**Kick-off: motorized two-finger gripper for a desktop teaching arm**

Schools and college labs buy small four-axis arms from our customer's catalogue, and want an electric gripper that pupils can fit as a spare head. We expect to make 1,000 a year.

It must hold a part of up to 250 g with a safety factor of three against slipping. Parts are flat or round, from thin sheet up to 30 mm wide. A full opening or closing stroke may take 5 s. The arm's stop button cuts the gripper's supply, and the part must not drop when it does. Pupils will also block the fingers, and a jam must not burn out the drive, even if its controller fails.

The gripper may weigh 75 g. Shut, it may reach 100 mm from the wrist, and be 40 mm wide and 20 mm thick, not counting the free lead.

The arm's flat wrist plate has two M3 screws 18 mm apart, and a 2 mm locating pin 5 mm above each. Nothing may leave the gripper through that face. The arm supplies 6 V at 0.3 A through a latching connector with five ways at 2 mm pitch. Four are used: supply, ground, an on/off command and an analogue voltage that reports the gripper's state. The lead needs 130 mm of free length.

It works in dry rooms with ordinary dust. A school technician must be able to change a dead motor with hand tools and without a press.

We are a small metalworking shop. Large moulds and dies are out at this volume, and one fitter assembles everything, so no piece may need selecting or adjusting to fit.

---

**What the fingers must do**

I start with the part. 250 g weighs 2.45 N. With rubber faces at a friction of 0.5, two faces and a factor of three, each pad needs 2.45 × 3 / (2 × 0.5) = 7.4 N. I design for 7.6 N.

Parallel jaws on one shared rail would meet flat parts squarely. But each carriage has to travel 15 mm, and wants about 15 mm of guide as well, so the rail would be some 60 mm wide. The limit is 40 mm. Swinging fingers get their opening from length, which I have. I put the pivots 10 mm off centre and the middle of the pads 62.1 mm ahead of them. A swing of 18.4° then opens 40 mm at the pads' middle and 35 mm at their rear ends, the narrowest place.

The price is that the jaws are parallel only when shut. On a 30 mm part each face is tilted by 13 to 16°, so a wide flat part is held near the rear ends of the pads.

**Turning them, and holding without power**

At 7.6 N × 62.1 mm, each finger needs 0.47 N m. Gearing both directly to a motor would ask 0.94 N m of it, and a small spur gear train can be driven backward when power goes. A screw gives the reduction and locks itself. An M4 × 0.7 thread has a lead angle of 3.6°, against a friction angle of 7.9° at a greased friction of 0.12.

So the screw lies along the body. Its nut pulls two links, and each link pulls a spur that stands inward from its finger, 25.8 mm from the pivot. Gripping puts the links in tension. The spur is an arc about the pivot, so it stays within one short window in the housing as the finger swings.

With 11.6 mm links the nut travels only 4.4 mm, but the leverage varies: the nut moves 6.75 mm per radian of finger when shut and 25.7 mm when open. Thin work is therefore the hard case. There the nut needs 2 × 7.6 × 62.1 / 6.75 = 140 N, or 152 N with 8% lost in the pins.

The thread's slope and friction and the thrust bearing's friction together act like a lever of 0.39 mm, so the screw needs 60 N mm. I choose an N20 gearmotor with a 210:1 box: 250 N mm at stall, 100 rpm free. A quarter of stall, 62 N mm, is what I allow it steadily, and that gives 159 N. A 100:1 box on the same motor would stall at about 120 N mm and have only 30 to give steadily. At 100 rpm the nut moves at 1.17 mm/s and a stroke takes 3.7 s.

**Keeping thrust out of the gearbox**

A gearbox this small should not carry 150 N along its shaft. Its output shaft is itself the lead screw, and I let the whole gearmotor slide. Two jaws of the inner carrier, 12.1 mm apart, key the 12 mm gearbox against turning but leave it free lengthwise.

Gripping pulls the screw forward. A dimple in its end runs on a 1.5 mm ball in a bronze bush, and the bush bears on the housing's 1.8 mm front wall. Opening against an obstacle pushes it back, and its collar bears on a bronze fork in front of the jaws. The end play is nominally 0.2 mm, and since motor and screw move together, the fitter has nothing to shim.

Space is tight at the front. With the jaws shut, the spurs come within 1.8 mm of the screw's axis, so a 4 mm thread would hit them. There the screw is necked, and the bush's nose turned down, to 3 mm.

**If someone blocks the fingers**

The motor bridge chops its own current at 1.4 V / (10 × 0.51 Ω) = 0.275 A, whatever the controller does. A blocked motor then takes 0.65 W. The screw gets 89 N mm and the nut 227 N.

With the jaws wide open this is the worst load on a finger: 227 × 25.7 / 2 = 2.9 N m, or 47 N at the pad. Just ahead of the spur, 34 mm from the load, the beam is 2 mm thick and 9.6 mm high, with a section modulus of 6.2 mm³ after its chamfers. The stress is about 260 MPa, or 290 MPa if the jam is at the very tip. 6061-T6 yields near 275 MPa, so the fingers are 7075-T6. Housing, cover, carrier and links stay in 6061-T6.

**Shapes for a shop without dies**

At 1,000 a year I mill the housing, carrier, fingers, links and nut. The cover is cut by laser from 1.52 mm aluminium sheet and the fork from bronze sheet of the same thickness. The bush is turned. The pads are cut from 0.5 mm NBR sheet, and a small TPE grommet is moulded round the lead.

The nut is brass on a hardened stainless screw. A keel in the carrier's groove stops it turning, and a fin trips the limit switch. The links are forked at both ends, and their 2 mm dowels float. The carrier below and the board or the roof above keep them in, so none is pressed. Only the finger pivots are pressed, into the carrier's 1.9 mm deck; the housing's roof steadies their upper ends.

Each jaw has a 120° notch, 8 mm wide, to centre round work.

**Control and lead**

The board lies above the motor, on two screws. A switch ends the opening, and rising current ends the closing. Because leverage changes by a factor of 3.8, every closing starts from the switch, and the current rise that ends it grows with running time, from 0.04 to 0.16 A. Either move also ends after 6 s. While holding, the controller tightens again twice a second.

The lead leaves by the right side, which keeps the wrist face clear. Its grommet has a peg in a pocket of the housing to take a pull. Apart from the motor's 0.2 mm of end play, no wire crosses a moving joint.

**One cartridge, built in the open**

The carrier holds all the works:

1. Press in the pivots, and slide the greased bush and ball into the pillar.
2. Run the nut onto the screw, lower the gearmotor and slide it forward into the bush.
3. Drop in the fork, then the fingers, the links and their dowels.
4. Fit the insulator, the board and both plugs. The drive can be run now, in full view.
5. Add the pivot washers, lower the housing, seat the grommet and screw on the cover.

To change the motor, the technician takes the gripper off the wrist, then removes four cover screws, the motor's plug, two board screws, four loose dowels, the links and the fork. The nut moves over to the new screw.

**Check against the brief**

- **250 g, factor three:** not yet shown. Thin work comes to 3.1 by calculation, but those 3% to spare rest on assumed frictions of 0.5 at the pads and 0.12 in the thread. Both must be measured, and the closing current set to suit. To be tested at 30 mm, where the tilted faces push round parts toward the tips.
- **Thin sheet to 30 mm:** met; the pads meet when shut and open to 35 mm at their narrowest.
- **Stroke in 5 s:** met, 3.7 s at free speed.
- **Hold without power:** met by the locking thread on stiff parts. Soft parts that settle lose grip, because nothing tightens again with the supply off. To be tested.
- **Jam:** current is limited in hardware; the motor's temperature in a long jam is to be tested. So are the gears, which then carry 89 N mm against the 62 I allow steadily; if they suffer, a larger shunt must lower the limit toward 0.205 A, which gives 62.
- **75 g:** met, at a stated 66 g; my estimate by pieces is about 60 g, to be weighed.
- **Size:** met, at 90.4 mm long, 33.5 mm wide over the carrier's ears and 17.5 mm thick.
- **Wrist and connector:** met in size, with M3 holes 18 mm apart, a 2 mm bore 5 mm above each, five ways at 2 mm pitch and about 154 mm of free lead. The close bores assume that one wrist pin is a diamond pin. The customer has still to confirm that; if both are round, one bore must become a slot.
- **0.3 A:** met in normal use, at about 0.21 A with the logic, and by calculation in a jam, at 1.4 / (10 × 0.51) + 0.01 = 0.285 A. With a 0.47 Ω shunt a jam that builds slowly would pass 0.3 A by some 10 mA for a moment, because the logic's current adds to the bridge's limit. The 5% to spare must still be checked against the spread of the bridge's limit.
- **Dust:** to be tested. The windows are open and nothing is sealed.
- **Command and state voltage:** to be tested. The lead has a core for each, but the controller's firmware is still to be written.
- **Motor change:** met, if the spare motor comes with its leads, plug and insulator fitted.
- **No selecting or adjusting:** met for the screw, whose end play stays within 0.2 ± 0.17 mm. Open for the pivots: their dowels have only some 0.02 mm of room in the roof's bores, so tolerances for the holes' spacing and squareness in carrier and housing must be worked out before release.

The weak spot I accept is force control: on wide work the grip is only roughly set. But a controller fault could put 47 N on each pad, and the locked thread would hold a pupil's finger there even with the supply cut. The need to spare that finger is missed. Before release the bridge's limit must be made to fall as the fingers open, without the controller, to keep each pad to the 227 × 6.75 / (2 × 62.1) = 12 N it gets when shut. A sensor of the nut's position, its room on the board and its circuit to the bridge have to be worked out, and the motor's starting at that limit is to be tested. The fingers stay in 7075-T6, to bear the full current should the sensor fail. The model has neither the nut's sensor nor the limit that falls as the fingers open.

design.py (build123d, millimetres) builds the pieces and their assembly, and ends with product, the parts list, where each made piece names the folder of its shop programs. Its other words: bodies: what moves as one, the first standing still; joins: how the copies of a body hold; joints: a tree, each at 0 in the pose drawn; stops: copies that meet at the end of a range; loops: pins that close a linkage; couples: gears, screws, belts and cables; followers: pushed along until they touch; cables: drawn only; order: each copy with the way it comes from, and how far; show: about six seconds of the product at work; stands: false if it is held, hung or bolted down; mounted: what a wall, door or bench holds; part_of: the larger machine; yearly: how many are made in a year; spec: the ratings, loads, sizes and flows of such a product; drives: what moves each axis; tools: tool points with their payload. Part 1 of 2:

FILE: design.py
"""Electric two-finger gripper for a desktop arm: a gearmotor's screw pulls a nut, and two forked links swing the lever fingers."""

from math import acos, asin, atan2, cos, degrees, pi, radians, sin, sqrt, tan

from build123d import *


# The fingers point to -y. A "station" is a distance forward of the housing's rear face.

# Housing and cover
WIDTH, LENGTH, HOUSING_H = 25, 50, 16
CORNER_R, TOP_CHAMFER = 2, 0.5
COVER_T = 1.52  # stock sheet of 0.06 inch
ROOT_WINDOW_W, SPUR_WINDOW_W, WINDOW_H = 7.2, 7, 12
ROOT_WINDOW, SPUR_WINDOW = 18.6, 44.7  # stations of their middles
WALL, FRONT_WALL, ROOF = 1.3, 1.8, 1  # the front wall takes the screw's thrust
INSIDE_R, BOSS_R = 2.1, 1.5
LINTEL = 44.8  # station from which the roof is thick; it stiffens the front wall and keeps the spurs' pins in
SCREW_X, POST_R = 8.75, 2.2  # cover screws and their posts
REAR_SCREW, REAR_POST, FRONT_SCREW = 9.3, 11.1, 35.3  # stations
M2_CLEAR, M2_SINK, M2_CORE = 2.4, 4.5, 1.6
COVER_SCREW_L = 6
POST_THREAD, POST_DRILL = 5.2, 5.9  # from the rim
LEAD_IN, RIM_LEAD, FINE_LEAD = 0.3, 0.4, 0.15

# Wrist mount: the whole rear face is flat, and nothing leaves through it
MOUNT_X, MOUNT_D, MOUNT_CORE = 9, 3, 2.5  # 2 x M3, 18 apart, for the screws of the arm's wrist
MOUNT_THREAD, MOUNT_DRILL = 5.8, 6.6
LOCATOR_UP, LOCATOR_REAM, LOCATOR_DRILL = 5, 3, 3.6  # 2 H7 above each screw, for the wrist's round pin and diamond pin

# Dowels, ISO 8734
PIN_D, RUN_D, PIN_CORE = 2, 2.03, 1.9  # the dowel, the reamed bores that it runs or slides in, and their drill
PIVOT_PIN_L, LINK_PIN_L = 14, 10
PILOT_REAM, PILOT_DRILL = 2.3, 2.9  # the pivot dowels' seats in the roof
WASHER_D, WASHER_HOLE, WASHER_T = 5, 2.2, 0.3  # a nylon M2 washer over each finger leaves 0.2 of end float
PIVOT_SEAT = 2.5  # from the pivot to the edge of its boss and its tab
DRILL_SINK = 118  # a drill's point; it also makes the lead-ins beside a tall wall

# Finger, in stations and distances from the centre line with the jaws shut
PIVOT, PIVOT_X = 19.3, 10
OPEN = 18.4
FINGER_H, RIM, EDGE = 9.6, 2, 0.4
BEAM_X = 14.8  # its outer face
ROOT_R = 2.2
KNEE, KNEE_R, BEND = 72.1, 4, 30
TIP, TIP_R, JAW_R = 90.4, 2, 0.5
JAW_L, JAW_T = 18, 1.7
VEE_W, VEE_R, SHOULDER_R = 8, 4, 2  # the notch that centres round work
WEB_H, STRUT, WEB_TIE = 5.8, 57, 2.3
COVE = 0.8  # where web and spur meet the rim; the smallest ball mill's radius
BLEND = 1  # inside corners
SPUR_R, SPUR_W, SPUR_H, SPUR_PIN_X = 25.8, 4.2, 5, 3.9
PAD_L, PAD_H, PAD_T, PAD_R = 16, 8, 0.5, 1

# Links and nut
LINK_W, LINK_T, LINK_EDGE = 3.7, 2.2, 0.45  # each link is as high as a finger, and has two cheeks of this thickness
LINK_L = 11.6  # between the pins
LINK_WEB_W, LINK_WEB_FROM, LINK_WEB_TO = 2.6, 3.7, 9.1  # it joins the cheeks and clears screw, nut and spur
NUT_PIN_X, NUT_W, NUT_H = 3.6, 11, 5
NUT_BACK, NUT_FRONT = 1.9, 3.1  # from its pins
KEEL_W, KEEL_GAP, FIN_H = 2.85, 0.1, 7.6
OVERRUN = 0.5  # from the open position to the solid stop

# Carrier. It holds all the works, which lie open and can be run once the four cover screws are out
FLOOR_T = 1.3
EAR_W, EAR_X = 6.3, 13.6  # to the centre of the round end
TRACK_W, TRACK_X, TRACK_DEEP = 3.6, 14, 0.3  # the spurs' pins stand in these grooves, which follow them out of the housing
KEEL_GROOVE, GROOVE_DEEP, GROOVE_R = 3, 0.7, 1.25
FLOOR_X, TAB_X, WAIST_X, RELIEF_R = 10.9, 12.3, 9, 1.7
DECK_T = 1.9  # the thick rear of the floor, which holds the pivots and on which the fingers stand
CRADLE_W, CRADLE_REAR, FORK_AT = 12.1, 22.5, 27.9  # two jaws key the gearbox; the fork bears on their front faces
BOARD_POST_X, BOARD_POST, BOARD_POST_R = 8.4, 25.3, 2.1  # the board's screws go into the jaws
BOARD_SCREW_L, BOARD_THREAD, BOARD_DRILL = 4, 4, 4.8
PILLAR_W, PILLAR_T, PILLAR_UP, PILLAR_BORE = 6, 1.3, 3.2, 3.5  # it guides the bush
STOP_W, STOP_DOWN, SMALL_R = 2.9, 2.4, 0.5  # the rib behind the pillar is the nut's stop

# N20 gearmotor whose output shaft is an M4 screw of 420 stainless at 50 HRC; its supplier turns collar, necks and journal
MOTOR_FACE = 27.8  # station
MOTOR_W, MOTOR_H, GEARBOX_L, CAN_L, PLATE_T = 12, 10, 9, 15, 0.8
MOTOR_HOLES, MOTOR_THREAD, MOTOR_BOSS, MOTOR_BOSS_H = 9, 1.5, 4, 0.6
TAG_X, TAG_L = 3.5, 1.5
THREAD_D, LEAD, THREAD_CORE = 4, 0.7, 3.3
THREAD_FROM, THREAD_TO = 3.5, 13.4  # from the motor's face
SHAFT_D, JOURNAL_D, JOURNAL_L = 3, 1.96, 2.3
COLLAR_D, COLLAR_T, DIMPLE_R, DIMPLE_DEEP = 6, 0.7, 0.8, 0.2
MOTOR_RPM, STALL_TORQUE, STALL_AMPS, IDLE_AMPS = 100, 250, 0.7, 0.04  # torque in N mm
SUPPLY_VOLTS, SUPPLY_AMPS = 6, 0.3
BRIDGE_AMPS = 1.4 / (10 * 0.51)  # the bridge's own limit, set by its 0.51 ohm shunt; it leaves room for the logic's 0.01 A

# Thrust bearings. The gearmotor is keyed in its cradle but slides along it with its screw, so that no thrust can reach the gearbox.
# Gripping, the screw bears through a ball and the bush on the front wall; opening, its collar bears on the fork
END_PLAY = 0.2  # any play serves, and the six lengths that make it add up to +-0.17: nothing is picked or set
BALL_D = 1.5
BUSH_D, BUSH_L, BUSH_FLOOR, BUSH_BORE, BUSH_REAM = 3.47, 4, 0.6, 2, 2.3
FLANGE_D, FLANGE_T, FLANGE_GAP = 4.2, 0.45, 0.2  # the flange meets the pillar only while the housing is off
FORK_W, FORK_T, FORK_SLOT, FORK_UP, FORK_R = 17, 1.52, 4.2, 5.25, 0.8

# Driver board and what sits on it
BOARD_T, BOARD_X, BOARD_EAR_X, BOARD_R = 0.8, 6, 10.9, 1
BOARD_REAR, BOARD_EAR_FRONT, BOARD_FRONT = 4, 32.8, 44.4
BOARD_HOLE, BOARD_GAP, BOARD_END_GAP = 2.2, 0.55, 0.7
INSULATOR_W, INSULATOR_L, INSULATOR_T, INSULATOR_AT = 6, 13, 0.5, 11.7
SOCKET_PITCH, SOCKET_L, SOCKET_H, SOCKET_WALL, SOCKET_FLOOR = 1.2, 4.5, 1.4, 0.6, 0.3  # Molex Pico-EZmate
BLADE, BLADE_GRIP, BLADE_AT, CRIMP_Z = (0.4, 1.2, 1), 0.02, 0.3, 0.62
MOTOR_SOCKET = 6.9
CABLE_SOCKET_X, CABLE_SOCKET = 2.9, 13.8
SWITCH_W, SWITCH_L, SWITCH_H = 4, 2.8, 1.4
PLUNGER_W, PLUNGER_H, PLUNGER_FREE, PLUNGER_TRAVEL, PLUNGER_PRESSED = 1.2, 0.7, 1.7, 1.5, 0.6  # it trips when pressed so far

# Lead and plug
CORE_D, MOTOR_LEAD_D = 0.9, 0.7
LEAD_EXIT, NOTCH_W, NOTCH_H = 4.9, 5.2, 2.2  # station and size of the lead's way out, in the right side
GROMMET_W, GROMMET_SQUEEZE, SLEEVE_L, SLEEVE_WALL = 5, 0.2, 3, 0.6
PEG_X, PEG_D, PEG_H, PEG_PLAY = 9.5, 4, 1.2, 0.1  # the pocket for the grommet's peg, which takes a pull on the lead
PLUG_W, PLUG_L, PLUG_H, PLUG_PITCH, PLUG_WAYS = 10, 7.8, 3, 2, 5  # HY 2.0 housing, five ways
PLUG_AT, PLUG_TURN = (-39.2, -59.6, 0), 17.5
CAVITY_W, CAVITY_H, PLUG_NOSE, CONTACT_GRIP = 1.4, 2, 0.8, 0.02

# Worked out from the above
INSIDE_X = WIDTH / 2 - WALL
FLOOR_Z = COVER_T + FLOOR_T
AXIS_Z = COVER_T + DECK_T + FINGER_H / 2
SHIM_Z = COVER_T + WINDOW_H - WASHER_T
GROOVE_Z = FLOOR_Z - GROOVE_DEEP
BED_Z = AXIS_Z - MOTOR_H / 2
BOARD_Z = AXIS_Z + MOTOR_H / 2 + INSULATOR_T
CARRIER_FRONT = SPUR_WINDOW + EAR_W / 2
THRUST_FACE = LENGTH - FRONT_WALL
SEAT_L = THRUST_FACE - (CARRIER_FRONT - PILLAR_T) + FLANGE_GAP  # the bush's length in front of its flange
BALL_AT = THRUST_FACE - BUSH_FLOOR - BALL_D / 2 / sin(radians(DRILL_SINK / 2))
RIBBON_W = 4 * CORE_D
VEE = TIP - JAW_L / 2
SLOPE = tan(radians(BEND))
SPUR_ANGLE = degrees(asin((PIVOT_X - SPUR_PIN_X) / SPUR_R))


def spur_pin(angle):
    """Distance from the centre line and station of the spur's pin, with the finger opened by angle."""
    return PIVOT_X + SPUR_R * sin(radians(angle - SPUR_ANGLE)), PIVOT + SPUR_R * cos(radians(angle - SPUR_ANGLE))


def nut_station(angle):
    x, station = spur_pin(angle)
    return station - sqrt(LINK_L**2 - (x - NUT_PIN_X) ** 2)


def link_angle(angle):
    return degrees(asin((spur_pin(angle)[0] - NUT_PIN_X) / LINK_L))


NUT_OPEN, NUT_SHUT = nut_station(OPEN), nut_station(0)
STROKE = NUT_OPEN - NUT_SHUT
STOP_AT = NUT_OPEN + NUT_FRONT + OVERRUN
SWITCH_AT = NUT_OPEN + NUT_FRONT + PLUNGER_FREE - PLUNGER_PRESSED
LOW = (Align.CENTER, Align.CENTER, Align.MIN)
HIGH = (Align.CENTER, Align.CENTER, Align.MAX)


def rounded(corners):
    """A face through corners (x, y, radius)."""
    bends = []
    for k, (x, y, r) in enumerate(corners):
        here = Vector(x, y)
        back, on = ((Vector(*corners[j % len(corners)][:2]) - here).normalized() for j in (k - 1, k + 1))
        half = acos(back.dot(on)) / 2
        run = r / tan(half)
        bends.append((here + back * run, here + (back + on).normalized() * (r / sin(half) - r), here + on * run, r))
    edges = []
    for (start, middle, end, r), following in zip(bends, bends[1:] + bends[:1]):
        if r:
            edges.append(Edge.make_three_point_arc(start, middle, end))
        if (following[0] - end).length > 1e-6:
            edges.append(Edge.make_line(end, following[0]))
    face = Face(Wire(edges))
    return face if face.normal_at().Z > 0 else -face


def symmetric(half):
    """A face from the corners (x, station, radius) of its right half, listed from rear to front."""
    return rounded([(-x, -s, r) for x, s, r in half] + [(x, -s, r) for x, s, r in reversed(half)])


def pair(x, station, z=0):
    return [(-x, -station, z), (x, -station, z)]


# ---------------------------------------------------------------- housing and cover
def body_outline():
    return symmetric([(WIDTH / 2, 0, CORNER_R), (WIDTH / 2, LENGTH, CORNER_R)])


def housing_room(posts, bosses, front=THRUST_FACE):
    """The room narrows toward the roof: past the front posts, then past the pivot bosses and the beams over the front windows"""
    post_x = SCREW_X - POST_R

    def boss(x, station, half, r):
        return [(INSIDE_X, station - half, INSIDE_R), (x, station - half, r), (x, station + half, r), (INSIDE_X, station + half, INSIDE_R)]

    half = [(post_x, WALL, INSIDE_R), (post_x, REAR_POST, BOSS_R), (INSIDE_X, REAR_POST, INSIDE_R)]
    if bosses:
        half += boss(PIVOT_X - PIVOT_SEAT, PIVOT, PIVOT_SEAT, BOSS_R)
        return symmetric(half + boss(post_x, FRONT_SCREW, POST_R, POST_R)[:2] + [(post_x, LINTEL, INSIDE_R)])
    if posts:
        half += boss(post_x, FRONT_SCREW, POST_R, POST_R)
    return symmetric(half + [(INSIDE_X, front, INSIDE_R)])


def make_housing():
    with BuildPart() as housing:
        with BuildSketch():
            add(body_outline())
        extrude(amount=HOUSING_H)
        chamfer(housing.edges().group_by(Axis.Z)[-1], TOP_CHAMFER)
        for posts, bosses, depth in ((False, False, FLOOR_T), (True, False, WINDOW_H), (True, True, HOUSING_H - ROOF)):
            with BuildSketch():
                add(housing_room(posts, bosses))
            extrude(amount=depth, mode=Mode.SUBTRACT)
        chamfer(housing.faces().sort_by(Axis.Z)[0].inner_wires()[0].edges(), RIM_LEAD)  # leads the rim over the bush and the carrier
        for station, width in ((ROOT_WINDOW, ROOT_WINDOW_W), (SPUR_WINDOW, SPUR_WINDOW_W)):
            with Locations((0, -station)):
                Box(WIDTH + 2, width, WINDOW_H, align=LOW, mode=Mode.SUBTRACT)
        with Locations((PEG_X, -LEAD_EXIT)):  # the lead's way out
            Box(WIDTH / 2, NOTCH_W, NOTCH_H, align=LOW, mode=Mode.SUBTRACT)
            Cylinder(PEG_D / 2, NOTCH_H + PEG_H, align=LOW, mode=Mode.SUBTRACT)
        with Locations(*[Location(p, (180, 0, 0)) for p in pair(PIVOT_X, PIVOT, WINDOW_H)]):  # seats of the pivot dowels
            CounterSinkHole(RUN_D / 2, RUN_D / 2 + LEAD_IN, PILOT_REAM, DRILL_SINK)
            Hole(PIN_CORE / 2, PILOT_DRILL)
        with Locations(*pair(SCREW_X, REAR_SCREW), *pair(SCREW_X, FRONT_SCREW)):  # M2 for the cover
            Cylinder(1, POST_THREAD, align=LOW, mode=Mode.SUBTRACT)
            Cylinder(M2_CORE / 2, POST_DRILL, align=LOW, mode=Mode.SUBTRACT)
        with Locations(*[Location(p, (90, 0, 0)) for p in pair(MOUNT_X, 0, AXIS_Z - COVER_T)]):  # wrist mount
            Cylinder(MOUNT_D / 2, MOUNT_THREAD, align=LOW, mode=Mode.SUBTRACT)
            Cylinder(MOUNT_CORE / 2, MOUNT_DRILL, align=LOW, mode=Mode.SUBTRACT)
        with Locations(*[Location(p, (-90, 0, 0)) for p in pair(MOUNT_X, 0, AXIS_Z - COVER_T + LOCATOR_UP)]):  # for the wrist's pins
            CounterSinkHole(PIN_D / 2, PIN_D / 2 + LEAD_IN, LOCATOR_REAM, 90)
            Hole(PIN_CORE / 2, LOCATOR_DRILL)
    return housing.part


COVER_HOLES = pair(SCREW_X, REAR_SCREW) + pair(SCREW_X, FRONT_SCREW)


def make_cover():
    with BuildPart() as cover:
        with BuildSketch():
            add(body_outline())
        extrude(amount=COVER_T)
        with Locations(*[Location(p, (180, 0, 0)) for p in COVER_HOLES]):
            CounterSinkHole(M2_CLEAR / 2, M2_SINK / 2, counter_sink_angle=90)  # for ISO 10642 M2
    return cover.part


# ---------------------------------------------------------------- carrier
TAB_FRONT = PIVOT + PIVOT_SEAT
TAB = [(TAB_X, PIVOT - PIVOT_SEAT, CORNER_R), (TAB_X, TAB_FRONT - (TAB_X - FLOOR_X), CORNER_R), (FLOOR_X, TAB_FRONT, CORNER_R)]


def carrier_floor():
    ear_rear, ear_tip = CARRIER_FRONT - EAR_W, EAR_X + EAR_W / 2
    waist = ear_rear - 2 * RELIEF_R
    relief = [(FLOOR_X, waist, 0), (WAIST_X, waist, RELIEF_R), (WAIST_X, ear_rear, RELIEF_R)]
    return symmetric(TAB + relief + [(ear_tip, ear_rear, EAR_W / 2), (ear_tip, CARRIER_FRONT, EAR_W / 2)])


def carrier_deck():
    return symmetric(TAB + [(FLOOR_X, FORK_AT, 0)])


def carrier_jaws():
    """Both jaws of the cradle, before the motor's channel parts them"""
    end = BOARD_POST_X + BOARD_POST_R
    return symmetric([(end, CRADLE_REAR, CORNER_R), (end, FORK_AT, BLEND)])


def motor_channel():
    return symmetric([(CRADLE_W / 2, TAB[0][1] - CRADLE_W / 2, CRADLE_W / 3), (CRADLE_W / 2, FORK_AT + CRADLE_W / 2, CRADLE_W / 3)])


def carrier_pillar(rib):
    rear = CARRIER_FRONT - PILLAR_T
    stop = [(STOP_W / 2, STOP_AT, SMALL_R), (STOP_W / 2, rear, GROOVE_R)] if rib else []
    return symmetric(stop + [(PILLAR_W / 2, rear, 0), (PILLAR_W / 2, CARRIER_FRONT, SMALL_R)])


def pin_track(side):
    near, far, r = SPUR_PIN_X - TRACK_W / 2 + 0.3, TRACK_X + TRACK_W / 2, TRACK_W / 2
    return rounded([(side * x, y - SPUR_WINDOW, r) for x, y in ((near, -r), (far, -r), (far, r), (near, r))])


def keel_groove():
    return symmetric([(KEEL_GROOVE / 2, FORK_AT + FORK_T, GROOVE_R), (KEEL_GROOVE / 2, STOP_AT, GROOVE_R)])


def make_carrier():
    top, axis = BOARD_Z - COVER_T, AXIS_Z - COVER_T
    with BuildPart() as carrier:
        for outline, height in ((carrier_floor(), FLOOR_T), (carrier_deck(), DECK_T), (carrier_jaws(), top), (carrier_pillar(True), axis - STOP_DOWN), (carrier_pillar(False), axis + PILLAR_UP)):
            with BuildSketch():
                add(outline)
            extrude(amount=height)
        with BuildSketch(Plane.XY.offset(BED_Z - COVER_T)):
            add(motor_channel())
        extrude(amount=top, mode=Mode.SUBTRACT)
        for outlines, depth in (([pin_track(-1), pin_track(1)], TRACK_DEEP), ([keel_groove()], GROOVE_DEEP)):
            with BuildSketch(Plane.XY.offset(FLOOR_T)):
                add(outlines)
            extrude(amount=-depth, mode=Mode.SUBTRACT)
        with Locations(*pair(PIVOT_X, PIVOT, DECK_T)):  # 2 H7, the seat of an m6 dowel
            CounterSinkHole(PIN_D / 2, PIN_D / 2 + LEAD_IN, counter_sink_angle=DRILL_SINK)
        with Locations(*pair(SCREW_X, FRONT_SCREW, FLOOR_T)):
            Hole(M2_CLEAR / 2, FLOOR_T)
        with Locations(*pair(BOARD_POST_X, BOARD_POST, top)):  # M2 for the board
            Hole(1, BOARD_THREAD)
            Hole(M2_CORE / 2, BOARD_DRILL)
        with Locations(Plane.XZ.offset(CARRIER_FRONT) * Pos(0, axis)):  # for the bush
            Hole(PILLAR_BORE / 2, PILLAR_T)
    return carrier.part


# ---------------------------------------------------------------- finger, with its pivot at the origin and its tip toward +x
def on_finger(corners):
    return rounded([(s - PIVOT, x - PIVOT_X, r) for s, x, r in corners])


INNER_X = BEAM_X - RIM
INNER_KNEE = KNEE - RIM * tan(radians(BEND / 2))
VEE_BACK = VEE_W / 2 + JAW_T * tan(radians(BEND / 2))  # half the width of the notch's bulge behind the jaw
JAW_BACK = PAD_T + JAW_T


def on_head(station):
    """Distance from the centre line of the bent rim's inner face."""
    return INNER_X - (station - INNER_KNEE) * SLOPE


def vee(face, hollow, shoulder, half=VEE_W / 2):
    return [(VEE - half, face, shoulder), (VEE, face + half * SLOPE, hollow), (VEE + half, face, shoulder)]


def finger_rim():
    """The full-height part: root, beam, bent head and notched jaw."""
    heel = TIP - JAW_L
    gap = (on_head(VEE + VEE_BACK) - JAW_BACK) * cos(radians(BEND))  # between the head's wall and the back of the jaw
    gap_end = VEE + VEE_BACK
    root = [(PIVOT - ROOT_R, BEAM_X, ROOT_R), (PIVOT - ROOT_R, PIVOT_X - ROOT_R, ROOT_R), (PIVOT + ROOT_R, PIVOT_X - ROOT_R, ROOT_R), (PIVOT + ROOT_R, INNER_X, BLEND)]
    inside = [(INNER_KNEE, INNER_X, KNEE_R - RIM), (gap_end + gap * sin(radians(BEND)), JAW_BACK + gap * cos(radians(BEND)), gap / 2), (gap_end, JAW_BACK, gap / 2)]
    back = vee(JAW_BACK, VEE_R + JAW_T, BLEND, VEE_BACK)[1::-1]
    jaw = [(heel, JAW_BACK, JAW_R), (heel, PAD_T, JAW_R), *vee(PAD_T, VEE_R, SHOULDER_R), (TIP, PAD_T, JAW_R)]
    outside = [(TIP, BEAM_X - (TIP - KNEE) * SLOPE, TIP_R), (KNEE, BEAM_X, KNEE_R)]
    return on_finger(root + inside + back + jaw + outside)


def finger_web():
    """The recessed web between head and jaw; its edges run on into the rim."""
    heel, into = TIP - JAW_L, RIM / 2
    strut = [(STRUT - into / SLOPE, INNER_X + into, 0), (heel, INNER_X - (heel - STRUT) * SLOPE, BLEND), (heel, PAD_T + into, 0)]
    far = TIP - RIM
    return on_finger(strut + vee(PAD_T + into, 0, 0) + [(far, PAD_T + into, 0), (far, on_head(far) + into, 0), (INNER_KNEE, INNER_X + into, 0)])


def finger_window():
    rear = STRUT + RIM / sin(radians(BEND))
    tie = VEE - VEE_BACK - WEB_TIE / sin(radians(BEND))  # where the window's front edge would reach the back of the jaw
    low, high = ((start + tie + (INNER_X - JAW_BACK) / SLOPE) / 2 for start in (rear, INNER_KNEE))
    front = [(s, JAW_BACK + (s - tie) * SLOPE, BLEND) for s in (low, high)]
    return on_finger([(rear, INNER_X, BLEND), *front, (INNER_KNEE, INNER_X, KNEE_R - RIM)])


SPUR_PIN = (SPUR_R * cos(radians(SPUR_ANGLE)), -SPUR_R * sin(radians(SPUR_ANGLE)))


def finger_spur():
    """An arc about the pivot, so that it stays in its window as the finger swings."""
    beam = INNER_X - PIVOT_X
    with BuildSketch() as spur:
        with BuildLine():
            path = CenterArc((0, 0), SPUR_R, -SPUR_ANGLE, 2 * SPUR_ANGLE)
        SlotArc(path, SPUR_W)
        with Locations((SPUR_R, beam + RIM / 2)):
            Rectangle(3 * SPUR_W, 2 * SPUR_W, align=(Align.CENTER, Align.MIN), mode=Mode.SUBTRACT)
            Rectangle(2 * SPUR_W, RIM / 2, align=(Align.CENTER, Align.MAX))
        fillet([v for v in spur.vertices() if abs(v.Y - beam) < 1e-3 and abs(v.X - SPUR_R) < SPUR_W - 1], BLEND)
    return spur.face()


def chamfered_plate(face, height, edge):
    with BuildPart() as plate:
        extrude(face, amount=height / 2, both=True)
        chamfer(plate.edges().group_by(Axis.Z)[0] + plate.edges().group_by(Axis.Z)[-1], edge)
    return plate.part


def cove(face, height):
    """The fillets between the rim and a thinner plate that joins it."""
    rim = finger_rim()
    with BuildPart() as beside:
        with BuildSketch(Plane.XY.offset(height / 2)):
            Rectangle(4 * TIP, TIP)
            add(rim, mode=Mode.SUBTRACT)
        extrude(amount=FINGER_H)
        fillet(beside.faces().sort_by(Axis.Z)[0].inner_wires()[0].edges(), COVE)
    with BuildPart() as fillets:
        with BuildSketch():
            add(offset(rim, COVE, mode=Mode.PRIVATE))
            add(face, mode=Mode.INTERSECT)
            add(rim, mode=Mode.SUBTRACT)
        extrude(amount=height / 2 + COVE)
        add(beside.part, mode=Mode.SUBTRACT)
        mirror(about=Plane.XY)
    return fillets.part


def make_finger():
    web = finger_web() - finger_window()
    with BuildPart() as finger:
        add(chamfered_plate(finger_rim(), FINGER_H, EDGE))
        for face, height in ((web, WEB_H), (finger_spur(), SPUR_H)):
            add(cove(face, height))
            add(chamfered_plate(face, height, EDGE))
        for flip in (0, 180):  # pivot and link pin
            for place, height in (((0, 0), FINGER_H), (SPUR_PIN, SPUR_H)):
                with Locations(Location(place, (flip, 0, 0)) * Pos(0, 0, height / 2)):
                    CounterSinkHole(RUN_D / 2, RUN_D / 2 + LEAD_IN, height, counter_sink_angle=90)
    return finger.part


def make_pad():
    heel, shift = TIP - JAW_L, PAD_T * tan(radians(BEND / 2))
    face = vee(0, VEE_R - PAD_T, SHOULDER_R + PAD_T, VEE_W / 2 - shift)
    strip = [(heel, 0, 0), *face, (TIP, 0, 0), (TIP, PAD_T, 0), *vee(PAD_T, VEE_R, SHOULDER_R)[::-1], (heel, PAD_T, 0)]
    with BuildPart() as pad:
        with BuildSketch():
            add(rounded([(s - VEE, x, r) for s, x, r in strip]))
        extrude(amount=PAD_H, both=True)
        with BuildSketch(Plane.XZ):
            RectangleRounded(PAD_L, PAD_H, PAD_R)
        extrude(amount=VEE_W, both=True, mode=Mode.INTERSECT)
    return pad.part


# ---------------------------------------------------------------- links, nut and thrust bearings
def link_outline():
    r = LINK_W / 2
    return rounded([(-r, -r, r), (LINK_L + r, -r, r), (LINK_L + r, r, r), (-r, r, r)])


def link_web():
    r = LINK_WEB_W / 2
    return rounded([(LINK_WEB_FROM, -r, r), (LINK_WEB_TO, -r, r), (LINK_WEB_TO, r, r), (LINK_WEB_FROM, r, r)])


def make_link():
    """Forked at both ends, over the nut and over the spur. Its pins float, between the carrier below and the board or roof above"""
    with BuildPart() as link:
        add(chamfered_plate(link_outline(), FINGER_H, LINK_EDGE))
        for flip in (0, 180):
            with Locations(*[Location((x, 0), (flip, 0, 0)) * Pos(0, 0, FINGER_H / 2) for x in (0, LINK_L)]):
                CounterSinkHole(RUN_D / 2, RUN_D / 2 + LEAD_IN, FINGER_H, counter_sink_angle=90)
        with BuildSketch():
            Rectangle(4 * LINK_L, 2 * LINK_W)
            add(link_web(), mode=Mode.SUBTRACT)
        extrude(amount=FINGER_H / 2 - LINK_T, both=True, mode=Mode.SUBTRACT)
    return link.part


KEEL_H = AXIS_Z - GROOVE_Z - KEEL_GAP


def nut_outline():
    return symmetric([(NUT_W / 2, -NUT_BACK, BLEND), (NUT_W / 2, NUT_FRONT, BLEND)])


def keel_outline():
    return symmetric([(KEEL_W / 2, -NUT_BACK, KEEL_W / 2), (KEEL_W / 2, NUT_FRONT, KEEL_W / 2)])


def make_nut():
    """The keel keeps it from turning, and the fin trips the limit switch"""
    with BuildPart() as nut:
        with BuildSketch():
            add(nut_outline())
        extrude(amount=NUT_H / 2, both=True)
        with BuildSketch(Plane.XY.offset(-KEEL_H)):
            add(keel_outline())
        extrude(amount=KEEL_H + FIN_H)
        with Locations(*pair(NUT_PIN_X, 0, NUT_H / 2)):
            CounterSinkHole(RUN_D / 2, RUN_D / 2 + LEAD_IN, counter_sink_angle=DRILL_SINK)
        with Locations(Plane.XZ):
            Hole(THREAD_D / 2)
    return nut.part


def fork_outline():
    x, slot, foot = FORK_W / 2, FORK_SLOT / 2, FLOOR_Z - AXIS_Z
    return rounded([(-x, foot, FORK_R), (-slot, foot, FORK_R), (-slot, slot, slot), (slot, slot, slot), (slot, foot, FORK_R), (x, foot, FORK_R), (x, FORK_UP, FORK_R), (-x, FORK_UP, FORK_R)])


def make_fork():
    """The rear thrust washer. It drops in between the cradle's jaws and the screw's collar; with it lifted, the drive comes out"""
    with BuildPart() as fork:
        with BuildSketch():
            add(fork_outline())
        extrude(amount=FORK_T)
    return fork.part


def make_bush():
    """A cup for the journal, the ball and their grease. It slides in the pillar and bears with its closed end, z = 0, on the front wall"""
    seat, flange, nose, core, bore = BUSH_D / 2, FLANGE_D / 2, SHAFT_D / 2, PIN_CORE / 2, BUSH_BORE / 2
    outside = [(0, 0), (seat - LEAD_IN, 0), (seat, -LEAD_IN), (seat, -SEAT_L), (flange, -SEAT_L), (flange, -SEAT_L - FLANGE_T), (nose, -SEAT_L - FLANGE_T), (nose, -BUSH_L)]
    inside = [(bore + FINE_LEAD, -BUSH_L), (bore, FINE_LEAD - BUSH_L), (bore, BUSH_REAM - BUSH_L), (core, BUSH_REAM - BUSH_L), (core, -BUSH_FLOOR - core / tan(radians(DRILL_SINK / 2))), (0, -BUSH_FLOOR)]
    with BuildPart() as bush:
        with BuildSketch(Plane.XZ):
            Polygon(*outside, *inside, align=None)
        revolve(axis=Axis.Z)
    return bush.part


# ---------------------------------------------------------------- board, insulator and grommet
def board_outline():
    ear = [(BOARD_X, CRADLE_REAR, BOARD_R), (BOARD_EAR_X, CRADLE_REAR, CORNER_R), (BOARD_EAR_X, BOARD_EAR_FRONT, POST_R), (BOARD_X, BOARD_EAR_FRONT, BOARD_R)]
    return symmetric([(BOARD_X, BOARD_REAR, BOARD_R), *ear, (BOARD_X, BOARD_FRONT, CORNER_R)])


def board_slot():
    x = KEEL_W / 2 + BOARD_GAP
    return symmetric([(x, NUT_SHUT - NUT_BACK - BOARD_END_GAP, BOARD_R), (x, NUT_OPEN + NUT_FRONT + BOARD_END_GAP, BOARD_R / 2)])


def make_board():
    """The bare board"""
    with BuildPart() as board:
        with BuildSketch():
            add(board_outline())
            add(board_slot(), mode=Mode.SUBTRACT)
            with Locations(*pair(BOARD_POST_X, BOARD_POST)):
                Circle(BOARD_HOLE / 2, mode=Mode.SUBTRACT)
        extrude(amount=BOARD_T)
    return board.part


def make_insulator():
    """Self-adhesive; it keeps the motor on its bed, and props the board where the plugs are pressed in"""
    with BuildPart() as insulator:
        with BuildSketch():
            RectangleRounded(INSULATOR_W, INSULATOR_L, PAD_R)
        extrude(amount=INSULATOR_T)
    return insulator.part


def ribbon(length):
    """The lead's four cores, side by side along y"""
    with BuildPart() as cores:
        with BuildSketch(Plane.YZ):
            SlotOverall(RIBBON_W, CORE_D)
        extrude(amount=length / 2, both=True)
    return cores.part


def make_grommet():
    """Moulded round the lead: a block with a peg, which the cover holds in the housing's notch, and a sleeve that eases the bend outside"""
    inside = WIDTH / 2 - SCREW_X + POST_R
    with BuildPart() as grommet:
        with Locations((-inside / 2, 0, -NOTCH_H / 2)):
            Box(inside, GROMMET_W, NOTCH_H + GROMMET_SQUEEZE, align=LOW)
        with Locations((PEG_X - WIDTH / 2, 0)):
            Cylinder((PEG_D - PEG_PLAY) / 2, NOTCH_H / 2 + PEG_H - PEG_PLAY, align=LOW)
        with BuildSketch(Plane.YZ):
            SlotOverall(RIBBON_W + 2 * SLEEVE_WALL, CORE_D + 2 * SLEEVE_WALL)
        extrude(amount=SLEEVE_L)
        add(ribbon(WIDTH), mode=Mode.SUBTRACT)
    return grommet.part


# ---------------------------------------------------------------- bought parts
def make_motor():
    """N20 gearmotor: its face on z = 0, the can toward -z"""
    end = -GEARBOX_L - CAN_L
    with BuildPart() as motor:
        with BuildSketch(*[Plane.XY.offset(z) for z in (0, -5.3, PLATE_T - GEARBOX_L)]):
            RectangleRounded(MOTOR_W, MOTOR_H, 0.6)
        extrude(amount=-PLATE_T)
        with Locations((4.2, -3.4), (-4.2, 3.4)):
            Cylinder(1, GEARBOX_L, align=HIGH)  # pillars
        for x, y, z, r, h in ((-3.2, -2.6, -3.6, 2.2, 0.9), (3.2, 2.6, -6.6, 2.2, 0.7), (-3.2, -2.6, -7.4, 2.2, 0.6)):  # wheels of the first stages
            with Locations((x, y, z)):
                Cylinder(r, h, align=HIGH)
            with Locations((x, y)):
                Cylinder(0.5, GEARBOX_L, align=HIGH)
        Cylinder(MOTOR_BOSS / 2, MOTOR_BOSS_H, align=LOW)
        Hole(SHAFT_D / 2 + 0.02, 2)
        with Locations((-MOTOR_HOLES / 2, 0), (MOTOR_HOLES / 2, 0)):
            Cylinder(1.3, MOTOR_THREAD, align=HIGH)
            Hole(0.8, 2)
        with BuildSketch(Plane.XY.offset(-GEARBOX_L)):
            Circle(MOTOR_W / 2)
            Rectangle(2 * MOTOR_W, MOTOR_H, mode=Mode.INTERSECT)
        extrude(amount=-CAN_L)
        with Locations((0, 0, end)):
            Cylinder(2.5, 1, align=HIGH)  # rear bearing
        with Locations((-TAG_X, 0, end), (TAG_X, 0, end)):
            Box(0.3, 1.5, TAG_L, align=HIGH)
    return motor.part


def make_lead_screw():
    """The gearmotor's output shaft with its last wheel. A dimple in its end runs on the ball"""
    collar, seat = FORK_AT + FORK_T + END_PLAY - MOTOR_FACE, BALL_AT - BALL_D / 2 - MOTOR_FACE
    end = seat + DIMPLE_DEEP
    wheel = (3, -PLATE_T - 1.3, -PLATE_T - 0.05)
    steps = (wheel, (SHAFT_D / 2, wheel[1], end - JOURNAL_L), (COLLAR_D / 2, collar, collar + COLLAR_T), (THREAD_D / 2, THREAD_FROM, THREAD_TO), (JOURNAL_D / 2, end - JOURNAL_L, end))
    with BuildPart() as screw:
        for r, z0, z1 in steps:
            with Locations((0, 0, z0)):
                Cylinder(r, z1 - z0, align=LOW)
        for z, size in ((collar, FINE_LEAD), (THREAD_TO, LEAD_IN), (end, LEAD_IN)):
            chamfer(screw.edges().filter_by(GeomType.CIRCLE).filter_by_position(Axis.Z, z - 0.01, z + 0.01).sort_by(SortBy.RADIUS)[-1], size)
        with Locations((0, 0, seat + DIMPLE_R)):
            Sphere(DIMPLE_R, mode=Mode.SUBTRACT)
    return screw.part


def make_ball():
    with BuildPart() as ball:
        Sphere(BALL_D / 2)
    return ball.part


def make_dowel(length):
    with BuildPart() as dowel:
        Cylinder(PIN_D / 2, length, align=LOW)
        chamfer(dowel.edges().filter_by(GeomType.CIRCLE), FINE_LEAD)
    return dowel.part


def make_washer():
    with BuildPart() as washer:
        Cylinder(WASHER_D / 2, WASHER_T, align=LOW)
        Hole(WASHER_HOLE / 2)
    return washer.part


def make_screw(d, length, head_d, head_h, crown=0.0, key=0.0):
    """Without a crown the head is countersunk; without a key it has a cross recess."""
    top = head_h if crown else 0
    head = [(d / 2, 0), (head_d / 2, 0), (head_d / 2, head_h * 0.3), ((head_d + crown) / 4 + 0.15, head_h * 0.75), (crown / 2, head_h)] if crown else [(d / 2, -head_h), (head_d / 2, 0)]
    with BuildPart() as screw:
        with BuildSketch(Plane.XZ):
            Polygon((0, -length), (0.4 * d, -length), (d / 2, 0.1 * d - length), *head, (0, top), align=None)
        revolve(axis=Axis.Z)
        with BuildSketch(Plane.XY.offset(top)):
            if key:
                RegularPolygon(key / 2, 6, major_radius=False)
            else:
                Rectangle(d, d / 4)
                Rectangle(d / 4, d)
        extrude(amount=-0.6 * head_h, mode=Mode.SUBTRACT)
    return screw.part


def plug_body(ways):
    """Outline of an inner plug, with its keying bevel at one corner; the wires leave toward -y."""
    w, l = ways * SOCKET_PITCH + 0.6, SOCKET_L - SOCKET_WALL
    return rounded([(-w / 2, -SOCKET_L / 2, 0), (w / 2, -SOCKET_L / 2, 0), (w / 2, l - SOCKET_L / 2, 0), (0.6 - w / 2, l - SOCKET_L / 2, 0), (-w / 2, l - SOCKET_L / 2 - 0.6, 0)])


def make_socket(ways):
    """Pico-EZmate board socket"""
    with BuildPart() as socket:
        Box(ways * SOCKET_PITCH + 0.6 + 2 * SOCKET_WALL, SOCKET_L, SOCKET_H, align=LOW)
        with BuildSketch(Plane.XY.offset(SOCKET_FLOOR)):
            add(plug_body(ways))
        extrude(amount=SOCKET_H, mode=Mode.SUBTRACT)
        with Locations((0, BLADE_AT, SOCKET_FLOOR)):
            with GridLocations(SOCKET_PITCH, 0, ways, 1):
                Box(BLADE[0] + BLADE_GRIP, *BLADE[1:], align=LOW)
    return socket.part


def make_inner_plug(ways):
    """Pico-EZmate plug with its crimp contacts"""
    with BuildPart() as plug:
        with BuildSketch():
            add(plug_body(ways))
        extrude(amount=SOCKET_H - SOCKET_FLOOR + 0.15)
        with Locations(Plane.XZ.offset(SOCKET_L / 2) * Pos(0, CRIMP_Z)):
            with GridLocations(SOCKET_PITCH, 0, ways, 1):
                Hole(CORE_D / 2 + 0.02, 1.5)
        with Locations((0, BLADE_AT)):
            with GridLocations(SOCKET_PITCH, 0, ways, 1):
                Box(*BLADE, align=LOW, mode=Mode.SUBTRACT)
    return plug.part


def make_switch():
    """Side-operated detector switch: the face with the plunger on y = 0"""
    with BuildPart() as switch:
        Box(SWITCH_W, SWITCH_L, SWITCH_H, align=(Align.CENTER, Align.MAX, Align.MIN))
        with Locations((0, -SWITCH_L / 2)):
            Box(SWITCH_W + 1.6, 0.8, 0.15, align=LOW)  # solder tags
        with Locations((0, 0, SWITCH_H / 2)):
            Box(PLUNGER_W + 0.06, SWITCH_L - 0.4, PLUNGER_H + 0.06, align=(Align.CENTER, Align.MAX, Align.CENTER), mode=Mode.SUBTRACT)
    return switch.part


def make_plunger():
    """The switch's plunger"""
    with BuildPart() as plunger:
        Box(PLUNGER_W, PLUNGER_FREE + SWITCH_L - 0.4 - PLUNGER_TRAVEL, PLUNGER_H, align=(Align.CENTER, Align.MAX, Align.CENTER))
    return plunger.part


def make_plug():
    """HY 2.0 housing: the mating face on y = 0, the wires toward +y."""
    front = (Align.CENTER, Align.MIN, Align.MIN)
    with BuildPart() as plug:
        Box(PLUG_W, PLUG_L, PLUG_H, align=front)
        with BuildSketch(Plane.YZ.offset(PLUG_W / 2 - 0.6), Plane.YZ.offset(-PLUG_W / 2)):  # guide rails
            add(rounded([(0.4, PLUG_H - 1, 0), (PLUG_L - 0.2, PLUG_H - 1, 0), (PLUG_L - 0.2, PLUG_H + 0.6, 0.3), (0.4, PLUG_H + 0.6, 0.6)]))
        extrude(amount=0.6)
        with Locations((0, PLUG_L - 0.5)):  # grips
            Box(PLUG_W + 0.8, 0.7, PLUG_H - 0.2, align=front)
        with BuildSketch(Plane.YZ):  # thumb plate of the latch
            Polygon((3, 4.3), (PLUG_L, 4.3), (PLUG_L, 5.3), (5.4, 6), (4.8, 5.3), (3, 5.3), align=None)
        extrude(amount=3.05, both=True)
        with Locations((-2.55, 3, PLUG_H), (2.55, 3, PLUG_H)):  # the legs on which it rocks
            Box(1, 1.1, 1.5, align=front)
        with BuildSketch(Plane.YZ):  # hook
            Polygon((0, 4.3), (0.8, 4.3), (0.8, 4.6), (3.2, 4.6), (3.2, 5.5), (0, 5.5), align=None)
        extrude(amount=1.85, both=True)
        with BuildSketch(Plane.YZ):  # rib
            Polygon((0.6, 5.2), (5.4, 5.2), (5.4, 6), (0.9, 6), (0.6, 5.5), align=None)
        extrude(amount=0.95, both=True)
        with Locations((0, 0, PLUG_H / 2)):
            with GridLocations(PLUG_PITCH, 0, PLUG_WAYS, 1):
                Box(0.7, 2 * PLUG_L, 0.7, mode=Mode.SUBTRACT)
                with Locations((0, PLUG_NOSE)):
                    Box(CAVITY_W, PLUG_L, CAVITY_H, align=(Align.CENTER, Align.MIN, Align.CENTER), mode=Mode.SUBTRACT)
    return plug.part


def make_contact():
    """Crimp socket contact"""
    along = (Align.CENTER, Align.MIN, Align.CENTER)
    with BuildPart() as contact:
        Box(CAVITY_W + CONTACT_GRIP, 5.5, CAVITY_H + CONTACT_GRIP, align=along)
        Box(CAVITY_W - 0.4, 5.5, CAVITY_H - 0.4, align=along, mode=Mode.SUBTRACT)
    return contact.part


# ---------------------------------------------------------------- places
def finger_place(side):
    return Location((side * PIVOT_X, -PIVOT, AXIS_Z), (0, 0, side * OPEN - 90)) * Rot(0 if side > 0 else 180, 0, 0)


def link_place(side):
    return Location((side * NUT_PIN_X, -NUT_OPEN, AXIS_Z), (0, 0, side * link_angle(OPEN) - 90))


def along_screw(station):
    """On the screw's axis, with +z forward."""
    return Location((0, -station, AXIS_Z), (90, 0, 0))

SIDES = (-1, 1)
BOARD_TOP = BOARD_Z + BOARD_T
PAD_PLACE = Pos(VEE - PIVOT, -PIVOT_X, 0)
PLUG_PLACE = Location(PLUG_AT, (0, 0, PLUG_TURN))
MOTOR_SOCKET_PLACE = Location((0, -MOTOR_SOCKET, BOARD_TOP), (0, 0, 180))
CABLE_SOCKET_PLACE = Location((CABLE_SOCKET_X, -CABLE_SOCKET, BOARD_TOP), (0, 0, 90))
WIRED_WAYS = [PLUG_PITCH * k for k in (-1, 0, 1, 2)]
EXIT_Z = COVER_T + NOTCH_H / 2

if __name__ == "__main__":
    finger, pad, link, washer, contact = make_finger(), make_pad(), make_link(), make_washer(), make_contact()
    pivot_pin, link_pin = make_dowel(PIVOT_PIN_L), make_dowel(LINK_PIN_L)
    cover_screw = make_screw(2, COVER_SCREW_L, 4.48, 1.24, key=1.3)
    board_screw = make_screw(2, BOARD_SCREW_L, 4, 1.6, crown=2.4)
    assembly = Compound(children=[
        Location((0, 0, COVER_T)) * make_housing(),  # Housing-1
        Location((0, 0, 0)) * make_cover(),  # Cover-1
        Location((0, 0, COVER_T)) * make_carrier(),  # Carrier-1
        *[finger_place(side) * finger for side in SIDES],  # Finger
        *[finger_place(side) * PAD_PLACE * pad for side in SIDES],  # Pad
        *[link_place(side) * link for side in SIDES],  # Link
        *[Location(p) * link_pin for p in pair(NUT_PIN_X, NUT_OPEN, FLOOR_Z) + pair(*spur_pin(OPEN), FLOOR_Z - TRACK_DEEP)],  # Link pin
        *[Location(p) * pivot_pin for p in pair(PIVOT_X, PIVOT, COVER_T)],  # Pivot pin
        *[Location(p) * washer for p in pair(PIVOT_X, PIVOT, SHIM_Z)],  # Pivot shim
        along_screw(MOTOR_FACE) * make_motor(),  # Gearmotor-1
        along_screw(MOTOR_FACE) * make_lead_screw(),  # Lead screw-1
        along_screw(FORK_AT) * make_fork(),  # Thrust fork-1
        Location((0, -NUT_OPEN, AXIS_Z)) * make_nut(),  # Nut-1
        along_screw(BALL_AT) * make_ball(),  # Thrust ball-1
        along_screw(THRUST_FACE) * make_bush(),  # Bush-1
        Location((0, -INSULATOR_AT, BOARD_Z - INSULATOR_T)) * make_insulator(),  # Insulator-1
        Location((0, 0, BOARD_Z)) * make_board(),  # Driver board-1
        *[Location(p) * board_screw for p in pair(BOARD_POST_X, BOARD_POST, BOARD_TOP)],  # Board screw
        Location((0, -SWITCH_AT, BOARD_TOP)) * make_switch(),  # Limit switch-1
        Location((0, -NUT_OPEN - NUT_FRONT, BOARD_TOP + SWITCH_H / 2)) * make_plunger(),  # Switch plunger-1
        MOTOR_SOCKET_PLACE * make_socket(2),  # Motor socket-1
        MOTOR_SOCKET_PLACE * Pos(0, 0, SOCKET_FLOOR) * make_inner_plug(2),  # Motor plug-1
        CABLE_SOCKET_PLACE * make_socket(4),  # Lead socket-1
        CABLE_SOCKET_PLACE * Pos(0, 0, SOCKET_FLOOR) * make_inner_plug(4),  # Lead plug-1
        Location((WIDTH / 2, -LEAD_EXIT, EXIT_Z)) * make_grommet(),  # Grommet-1
        *[Location(p, (180, 0, 0)) * cover_screw for p in COVER_HOLES],  # Cover screw
        PLUG_PLACE * make_plug(),  # Arm plug-1
        *[PLUG_PLACE * Pos(x, PLUG_NOSE, PLUG_H / 2) * contact for x in WIRED_WAYS],  # Contact
    ])


# ---------------------------------------------------------------- wiring
# The free lead: x, y, z of its middle, how far it is twisted from flat, and the pitch of its cores.
LOOP = [(19.2, -3.3, 2.4, 20, 0.9), (20.5, 1.2, 2.1, 45, 0.9), (18.4, 6.5, 2, 68, 0.9), (13, 10.7, 2, 80, 0.9), (6, 14, 2, 80, 0.9),
        (-1.7, 18.7, 2, 80, 0.95), (-7.6, 23.4, 2, 85, 0.9), (-15.3, 27.1, 2, 90, 0.9), (-24.5, 28, 2, 90, 0.9), (-31.1, 25.7, 2, 90, 0.9),
        (-39.1, 17, 2, 90, 0.9), (-43.9, 6.8, 2, 88, 0.9), (-47.2, -4.3, 2, 72, 0.9), (-48.5, -16.2, 2, 70, 0.9), (-47.4, -28.1, 2, 55, 0.9),
        (-45.7, -33.9, 2, 25, 0.9), (-44.4, -39.5, 2, 5, 0.95), (-42.9, -46, 1.8, 0, 1.3)]
PLUG_CORE_Z = BOARD_TOP + SOCKET_FLOOR + CRIMP_Z


def lead_core(k):
    """Core k, from the board's plug down beside the motor, round under it, out through the grommet and on to its contact."""
    n, r = k - 1.5, 3.2 * CORE_D
    y, out, low = -CABLE_SOCKET + n * SOCKET_PITCH, -LEAD_EXIT - n * CORE_D, COVER_T + CORE_D / 2 + 0.02
    mouth = CABLE_SOCKET_X + SOCKET_L / 2
    side, back, turn = BOARD_X, 1, (out - y) / 2
    way = [((mouth - 1, y, PLUG_CORE_Z), (1, 0, 0)), ((side, y, PLUG_CORE_Z), (1, 0, 0)), ((side + r, y, PLUG_CORE_Z - r), (0, 0, -1)), ((side + r, y, low + r), (0, 0, -1)),
           ((side, y, low), (-1, 0, 0)), ((back, y, low), (-1, 0, 0)), ((back - turn, y + turn, low), (0, 1, 0)), ((back, out, low), (1, 0, 0)),
           ((side, out, EXIT_Z), (1, 0, 0)), ((WIDTH / 2 + SLEEVE_L, out, EXIT_Z), (1, 0, 0))]
    middles = [Vector(WIDTH / 2 + SLEEVE_L, -LEAD_EXIT, EXIT_Z), *(Vector(p[:3]) for p in LOOP), (PLUG_PLACE * Pos(PLUG_PITCH / 2, PLUG_L, PLUG_H / 2)).position]
    points = []
    for (*_, twist, pitch), before, here, after in zip(LOOP, middles, middles[1:], middles[2:]):
        outward = (after - before).cross(Vector(0, 0, 1)).normalized()
        points.append(here + (outward * cos(radians(twist)) + Vector(0, 0, sin(radians(twist)))) * n * pitch)
    mouth, crimp = ((PLUG_PLACE * Pos(WIRED_WAYS[3 - k], depth, PLUG_H / 2)).position for depth in (PLUG_L, PLUG_L - 3))
    ends = [Vector(way[-1][0]), *points, mouth]
    way += [(here, after - before) for before, here, after in zip(ends, ends[1:], ends[2:])] + [(mouth, crimp - mouth), (crimp, crimp - mouth)]
    return {"d": CORE_D, "finish": "black plastic", "through": [["frame", list(p), list(Vector(d).normalized())] for p, d in way]}


def motor_lead(side, colour):
    tag, r = GEARBOX_L + CAN_L + TAG_L - MOTOR_FACE, 3.2 * MOTOR_LEAD_D
    x, mouth = side * SOCKET_PITCH / 2, SOCKET_L / 2 - MOTOR_SOCKET
    way = [((side * TAG_X, tag - 0.2, AXIS_Z + 0.75), (-side * 0.8, 0.15, 0.6)), ((x, mouth + r, PLUG_CORE_Z - r), (0, 0, 1)), ((x, mouth, PLUG_CORE_Z), (0, -1, 0)), ((x, mouth - 1, PLUG_CORE_Z), (0, -1, 0))]
    return {"d": MOTOR_LEAD_D, "finish": colour, "through": [["frame", list(p), list(d)] for p, d in way]}


def copies(name, *numbers):
    return [f"{name}-{n}" for n in numbers]


def anodised(folder, alloy="6061-T6"):
    return {"folder": folder, "material": f"aluminium {alloy}", "finish": "#3a393e anodised"}


def put(names, way, travel):
    return {"put": names, "from": way, "travel": travel}


UP, DOWN, FRONT, REAR = [0, 0, 1], [0, 0, -1], [0, -1, 0], [0, 1, 0]
GEARMOTOR = "micro metal gear motor N20, 6 V, medium power, 210:1, 100 rpm, 0.25 N m and 0.7 A at stall, with hardened M4 x 0.7 lead screw shaft"
SWITCH = "detector switch 4 x 2.8 x 1.4, surface mount, side plunger, 1.5 mm travel, 0.3 N, 5 V 10 mA"
BLACK_STEEL = {"material": "hardened steel, 60 HRC", "finish": "blackened steel"}
NYLON = {"material": "PA6", "finish": "white plastic"}
REFLOWED = {"material": "LCP", "finish": "white plastic"}
GRIP = 7.6  # newtons at each pad
FRICTION, PITCH_D = 0.12, THREAD_D - 0.65 * LEAD  # thread, ball, fork, keel and pins are greased
PIN_LOSS = 0.08  # of the nut's force, with the jaws shut
NUT_FORCE = 2 * GRIP * (VEE - PIVOT) * radians(0.01) / (nut_station(0.01) - NUT_SHUT) / (1 - PIN_LOSS)  # the most that the rated grip asks
DIMPLE_MOUTH = sqrt(DIMPLE_R**2 - (DIMPLE_R - DIMPLE_DEEP) ** 2)
SCREW_ARM = PITCH_D / 2 * tan(atan2(LEAD, pi * PITCH_D) + atan2(FRICTION, cos(radians(30)))) + FRICTION * DIMPLE_MOUTH / 2  # with the ball worn in
RATED_TORQUE = STALL_TORQUE / 4  # what the gearmotor may give steadily
LIMIT_TORQUE = STALL_TORQUE * (BRIDGE_AMPS - IDLE_AMPS) / (STALL_AMPS - IDLE_AMPS)  # at the bridge's current limit; it still gives the rated grip at a friction of 0.18
NUT_RATED, NUT_PEAK, NUT_SPEED = round(RATED_TORQUE / SCREW_ARM), round(LIMIT_TORQUE / SCREW_ARM), MOTOR_RPM * LEAD / 60
assert NUT_FORCE < NUT_RATED  # the rated grip on the thinnest work lies within the gearmotor's steady rating
STROKE_SECONDS = round(STROKE / NUT_SPEED, 1)
PAD_LANDS = [list((finger_place(side) * PAD_PLACE * Pos(VEE_W * 0.75, 0, 0)).position) for side in SIDES]  # the flats in front of the notches

product = {
    "name": "Electric two-finger gripper",
    "yearly": 1000,
    "pieces": {
        "Housing": anodised("housing"),
        "Cover": anodised("cover"),
        "Carrier": anodised("carrier"),
        "Finger": anodised("finger", "7075-T6"),  # its 2 mm beam sees 260 MPa at the current limit with the jaws wide open, and 290 if the jam is at the tip
        "Link": anodised("link"),
        "Nut": {"folder": "nut", "material": "brass C360", "finish": "brass"},
        "Bush": {"folder": "bush", "material": "phosphor bronze", "finish": "bronze"},
        "Thrust fork": {"folder": "fork", "material": "phosphor bronze", "finish": "bronze"},
        "Pad": {"folder": "pad", "material": "rubber NBR", "finish": "black rubber"},  # really flat until it is stuck into the notch
        "Insulator": {"folder": "insulator", "material": "silicone", "finish": "grey rubber"},
        "Grommet": {"folder": "grommet", "material": "TPE", "finish": "black rubber"},
        "Driver board": {"folder": "board", "material": "FR4", "finish": "green plastic"},
        "Gearmotor": {"bought": GEARMOTOR, "material": "steel", "finish": "zinc steel", "grams": 8.5},
        "Lead screw": {"bought": GEARMOTOR, "material": "hardened stainless steel 420, 50 HRC", "finish": "steel", "grams": 1.8,
                       "threads": [{"male": True, "d": THREAD_D, "pitch": LEAD, "from": [0, 0, THREAD_FROM], "to": [0, 0, THREAD_TO]}]},
        "Link pin": {"bought": "hardened dowel pin 2 m6 x 10, steel, ISO 8734", "grams": 0.25, **BLACK_STEEL},
        "Pivot pin": {"bought": "hardened dowel pin 2 m6 x 14, steel, ISO 8734", "grams": 0.35, **BLACK_STEEL},
        "Pivot shim": {"bought": "NYLON M2", "finish": "black plastic"},
        "Thrust ball": {"bought": f"BALL {BALL_D}"},
        # All six screws go in with thread locker.
        "Board screw": {"bought": f"ISO7045 M2x{BOARD_SCREW_L}"},
        "Cover screw": {"bought": f"ISO10642 M2x{COVER_SCREW_L}", "finish": "blackened steel"},
        "Limit switch": {"bought": SWITCH, "material": "LCP", "finish": "black plastic", "grams": 0.04},
        "Switch plunger": {"bought": SWITCH, "grams": 0.01, **REFLOWED},
        "Motor socket": {"bought": "Molex Pico-EZmate 78171-0002 board socket, 2 ways, 1.2 mm, 2 A", "grams": 0.03, **REFLOWED},
        "Motor plug": {"bought": "Molex Pico-EZmate 78172-0002 keyed crimp plug, 2 ways, 1.2 mm, 2 A", "grams": 0.03, **NYLON},
        "Lead socket": {"bought": "Molex Pico-EZmate 78171-0004 board socket, 4 ways, 1.2 mm, 2 A", "grams": 0.05, **REFLOWED},
        "Lead plug": {"bought": "Molex Pico-EZmate 78172-0004 keyed crimp plug, 4 ways, 1.2 mm, 2 A", "grams": 0.05, **NYLON},
        "Arm plug": {"bought": "HY 2.0 latching plug housing, 5 ways, 2 mm", "grams": 0.25, **NYLON},
        "Contact": {"bought": "HY 2.0 crimp contact, 28 AWG, 2 A", "material": "phosphor bronze", "finish": "tin", "grams": 0.04},
    },
    "bodies": {
        "frame": ["Housing-1"],
        "screw": ["Lead screw-1"],
        "nut": ["Nut-1"],
        "left link": ["Link-1", *copies("Link pin", 1, 3)],
        "right link": ["Link-2", *copies("Link pin", 2, 4)],
        "left finger": ["Finger-1", "Pad-1"],
        "right finger": ["Finger-2", "Pad-2"],
        "plunger": ["Switch plunger-1"],
    },
    "joins": [
        *[[f"Pad-{n}", f"Finger-{n}", "glue"] for n in (1, 2)],
        *[[f"Pivot pin-{n}", "Carrier-1", "press"] for n in (1, 2)],
        ["Insulator-1", "Gearmotor-1", "glue"],
        *[[part, "Driver board-1", "solder"] for part in ("Limit switch-1", "Motor socket-1", "Lead socket-1")],
        ["Motor plug-1", "Motor socket-1", "press"],  # both plugs click into detents and can be levered out again
        ["Lead plug-1", "Lead socket-1", "press"],
        *[[f"Contact-{n}", "Arm plug-1", "press"] for n in (1, 2, 3, 4)],  # each latches by a lance
    ],
    "joints": [
        {"name": "grip", "type": "slide", "on": "frame", "moves": "nut", "at": [0, -NUT_OPEN, AXIS_Z], "axis": REAR, "range": [0, STROKE]},
        {"name": "screw", "type": "hinge", "on": "frame", "moves": "screw", "at": [0, -MOTOR_FACE, AXIS_Z], "axis": FRONT},
        *[{"name": f"{name} finger", "type": "hinge", "on": "frame", "moves": f"{name} finger", "at": [side * PIVOT_X, -PIVOT, AXIS_Z], "axis": [0, 0, -side], "range": [0, OPEN]} for side, name in zip(SIDES, ("left", "right"))],
        *[{"name": f"{name} link", "type": "hinge", "on": "nut", "moves": f"{name} link", "at": [side * NUT_PIN_X, -NUT_OPEN, AXIS_Z], "axis": [0, 0, -side], "range": [0, link_angle(OPEN) - link_angle(0)]} for side, name in zip(SIDES, ("left", "right"))],
        {"name": "switch", "type": "slide", "on": "frame", "moves": "plunger", "at": [0, -SWITCH_AT, BOARD_TOP + SWITCH_H / 2], "axis": REAR, "range": [PLUNGER_PRESSED - PLUNGER_TRAVEL, PLUNGER_PRESSED]},
    ],
    "loops": [{"between": [f"{name} link", f"{name} finger"], "at": list(at), "axis": UP} for at, name in zip(pair(*spur_pin(OPEN), AXIS_Z), ("left", "right"))],
    "couples": [{"follows": "screw", "drive": "grip", "ratio": 360 / LEAD, "between": ["Lead screw-1", "Nut-1"]}],
    "followers": [{"joint": "switch", "between": ["Switch plunger-1", "Nut-1"], "toward": 1}],
    # The switch ends the opening; the carrier's rib is a solid stop, OVERRUN further on.
    "stops": [{"joint": "grip", "at": STROKE, "between": ["Pad-1", "Pad-2"]}],
    # The speed is that of the jaws running free, which is how they travel; once they grip, the motor is off and the thread holds.
    "drives": [{"joint": "grip", "by": ["Gearmotor-1", "Lead screw-1"], "rated": NUT_RATED, "peak": NUT_PEAK, "speed": round(NUT_SPEED, 2), "brake": False}],
    "tools": [{"on": "Pad-1", "at": PAD_LANDS[0], "payload_kg": 0.25}],
    # Supply: one rail of 6 V, 0.3 A at most, from the arm's port, through the four-core lead (28 AWG, 1 A) to the lead socket:
    #   analogue feedback out, ground, 6 V, command in. The arm's power button is the stop button: it cuts this rail.
    # Logic: 5 V, like the arm's signal lines, 10 mA, from the board's regulator.
    # Motor: DRV8231 bridge with a 0.51 ohm shunt, through the motor socket and two leads. No brake: the thread locks itself.
    #   The bridge itself chops at 0.275 A both ways, whatever the controller does: a blocked motor takes 0.65 W, and its gears see 36% of their stall torque.
    # Limit switch: soldered to the board, across the bridge's opening input; it ends the opening.
    # Controller: it ends a move either way when the current rises or after 6 s, and tightens again twice a second while it holds work.
    #   The links' leverage is 3.8 times greater open than shut. So every closing starts from the switch, and the rise that ends it, counted from
    #   the current of that stroke's free run, grows with the time run from 0.04 A to 0.16 A. The firmware is not part of this design
    "cables": [*[lead_core(k) for k in range(4)], motor_lead(-1, "red plastic"), motor_lead(1, "black plastic")],
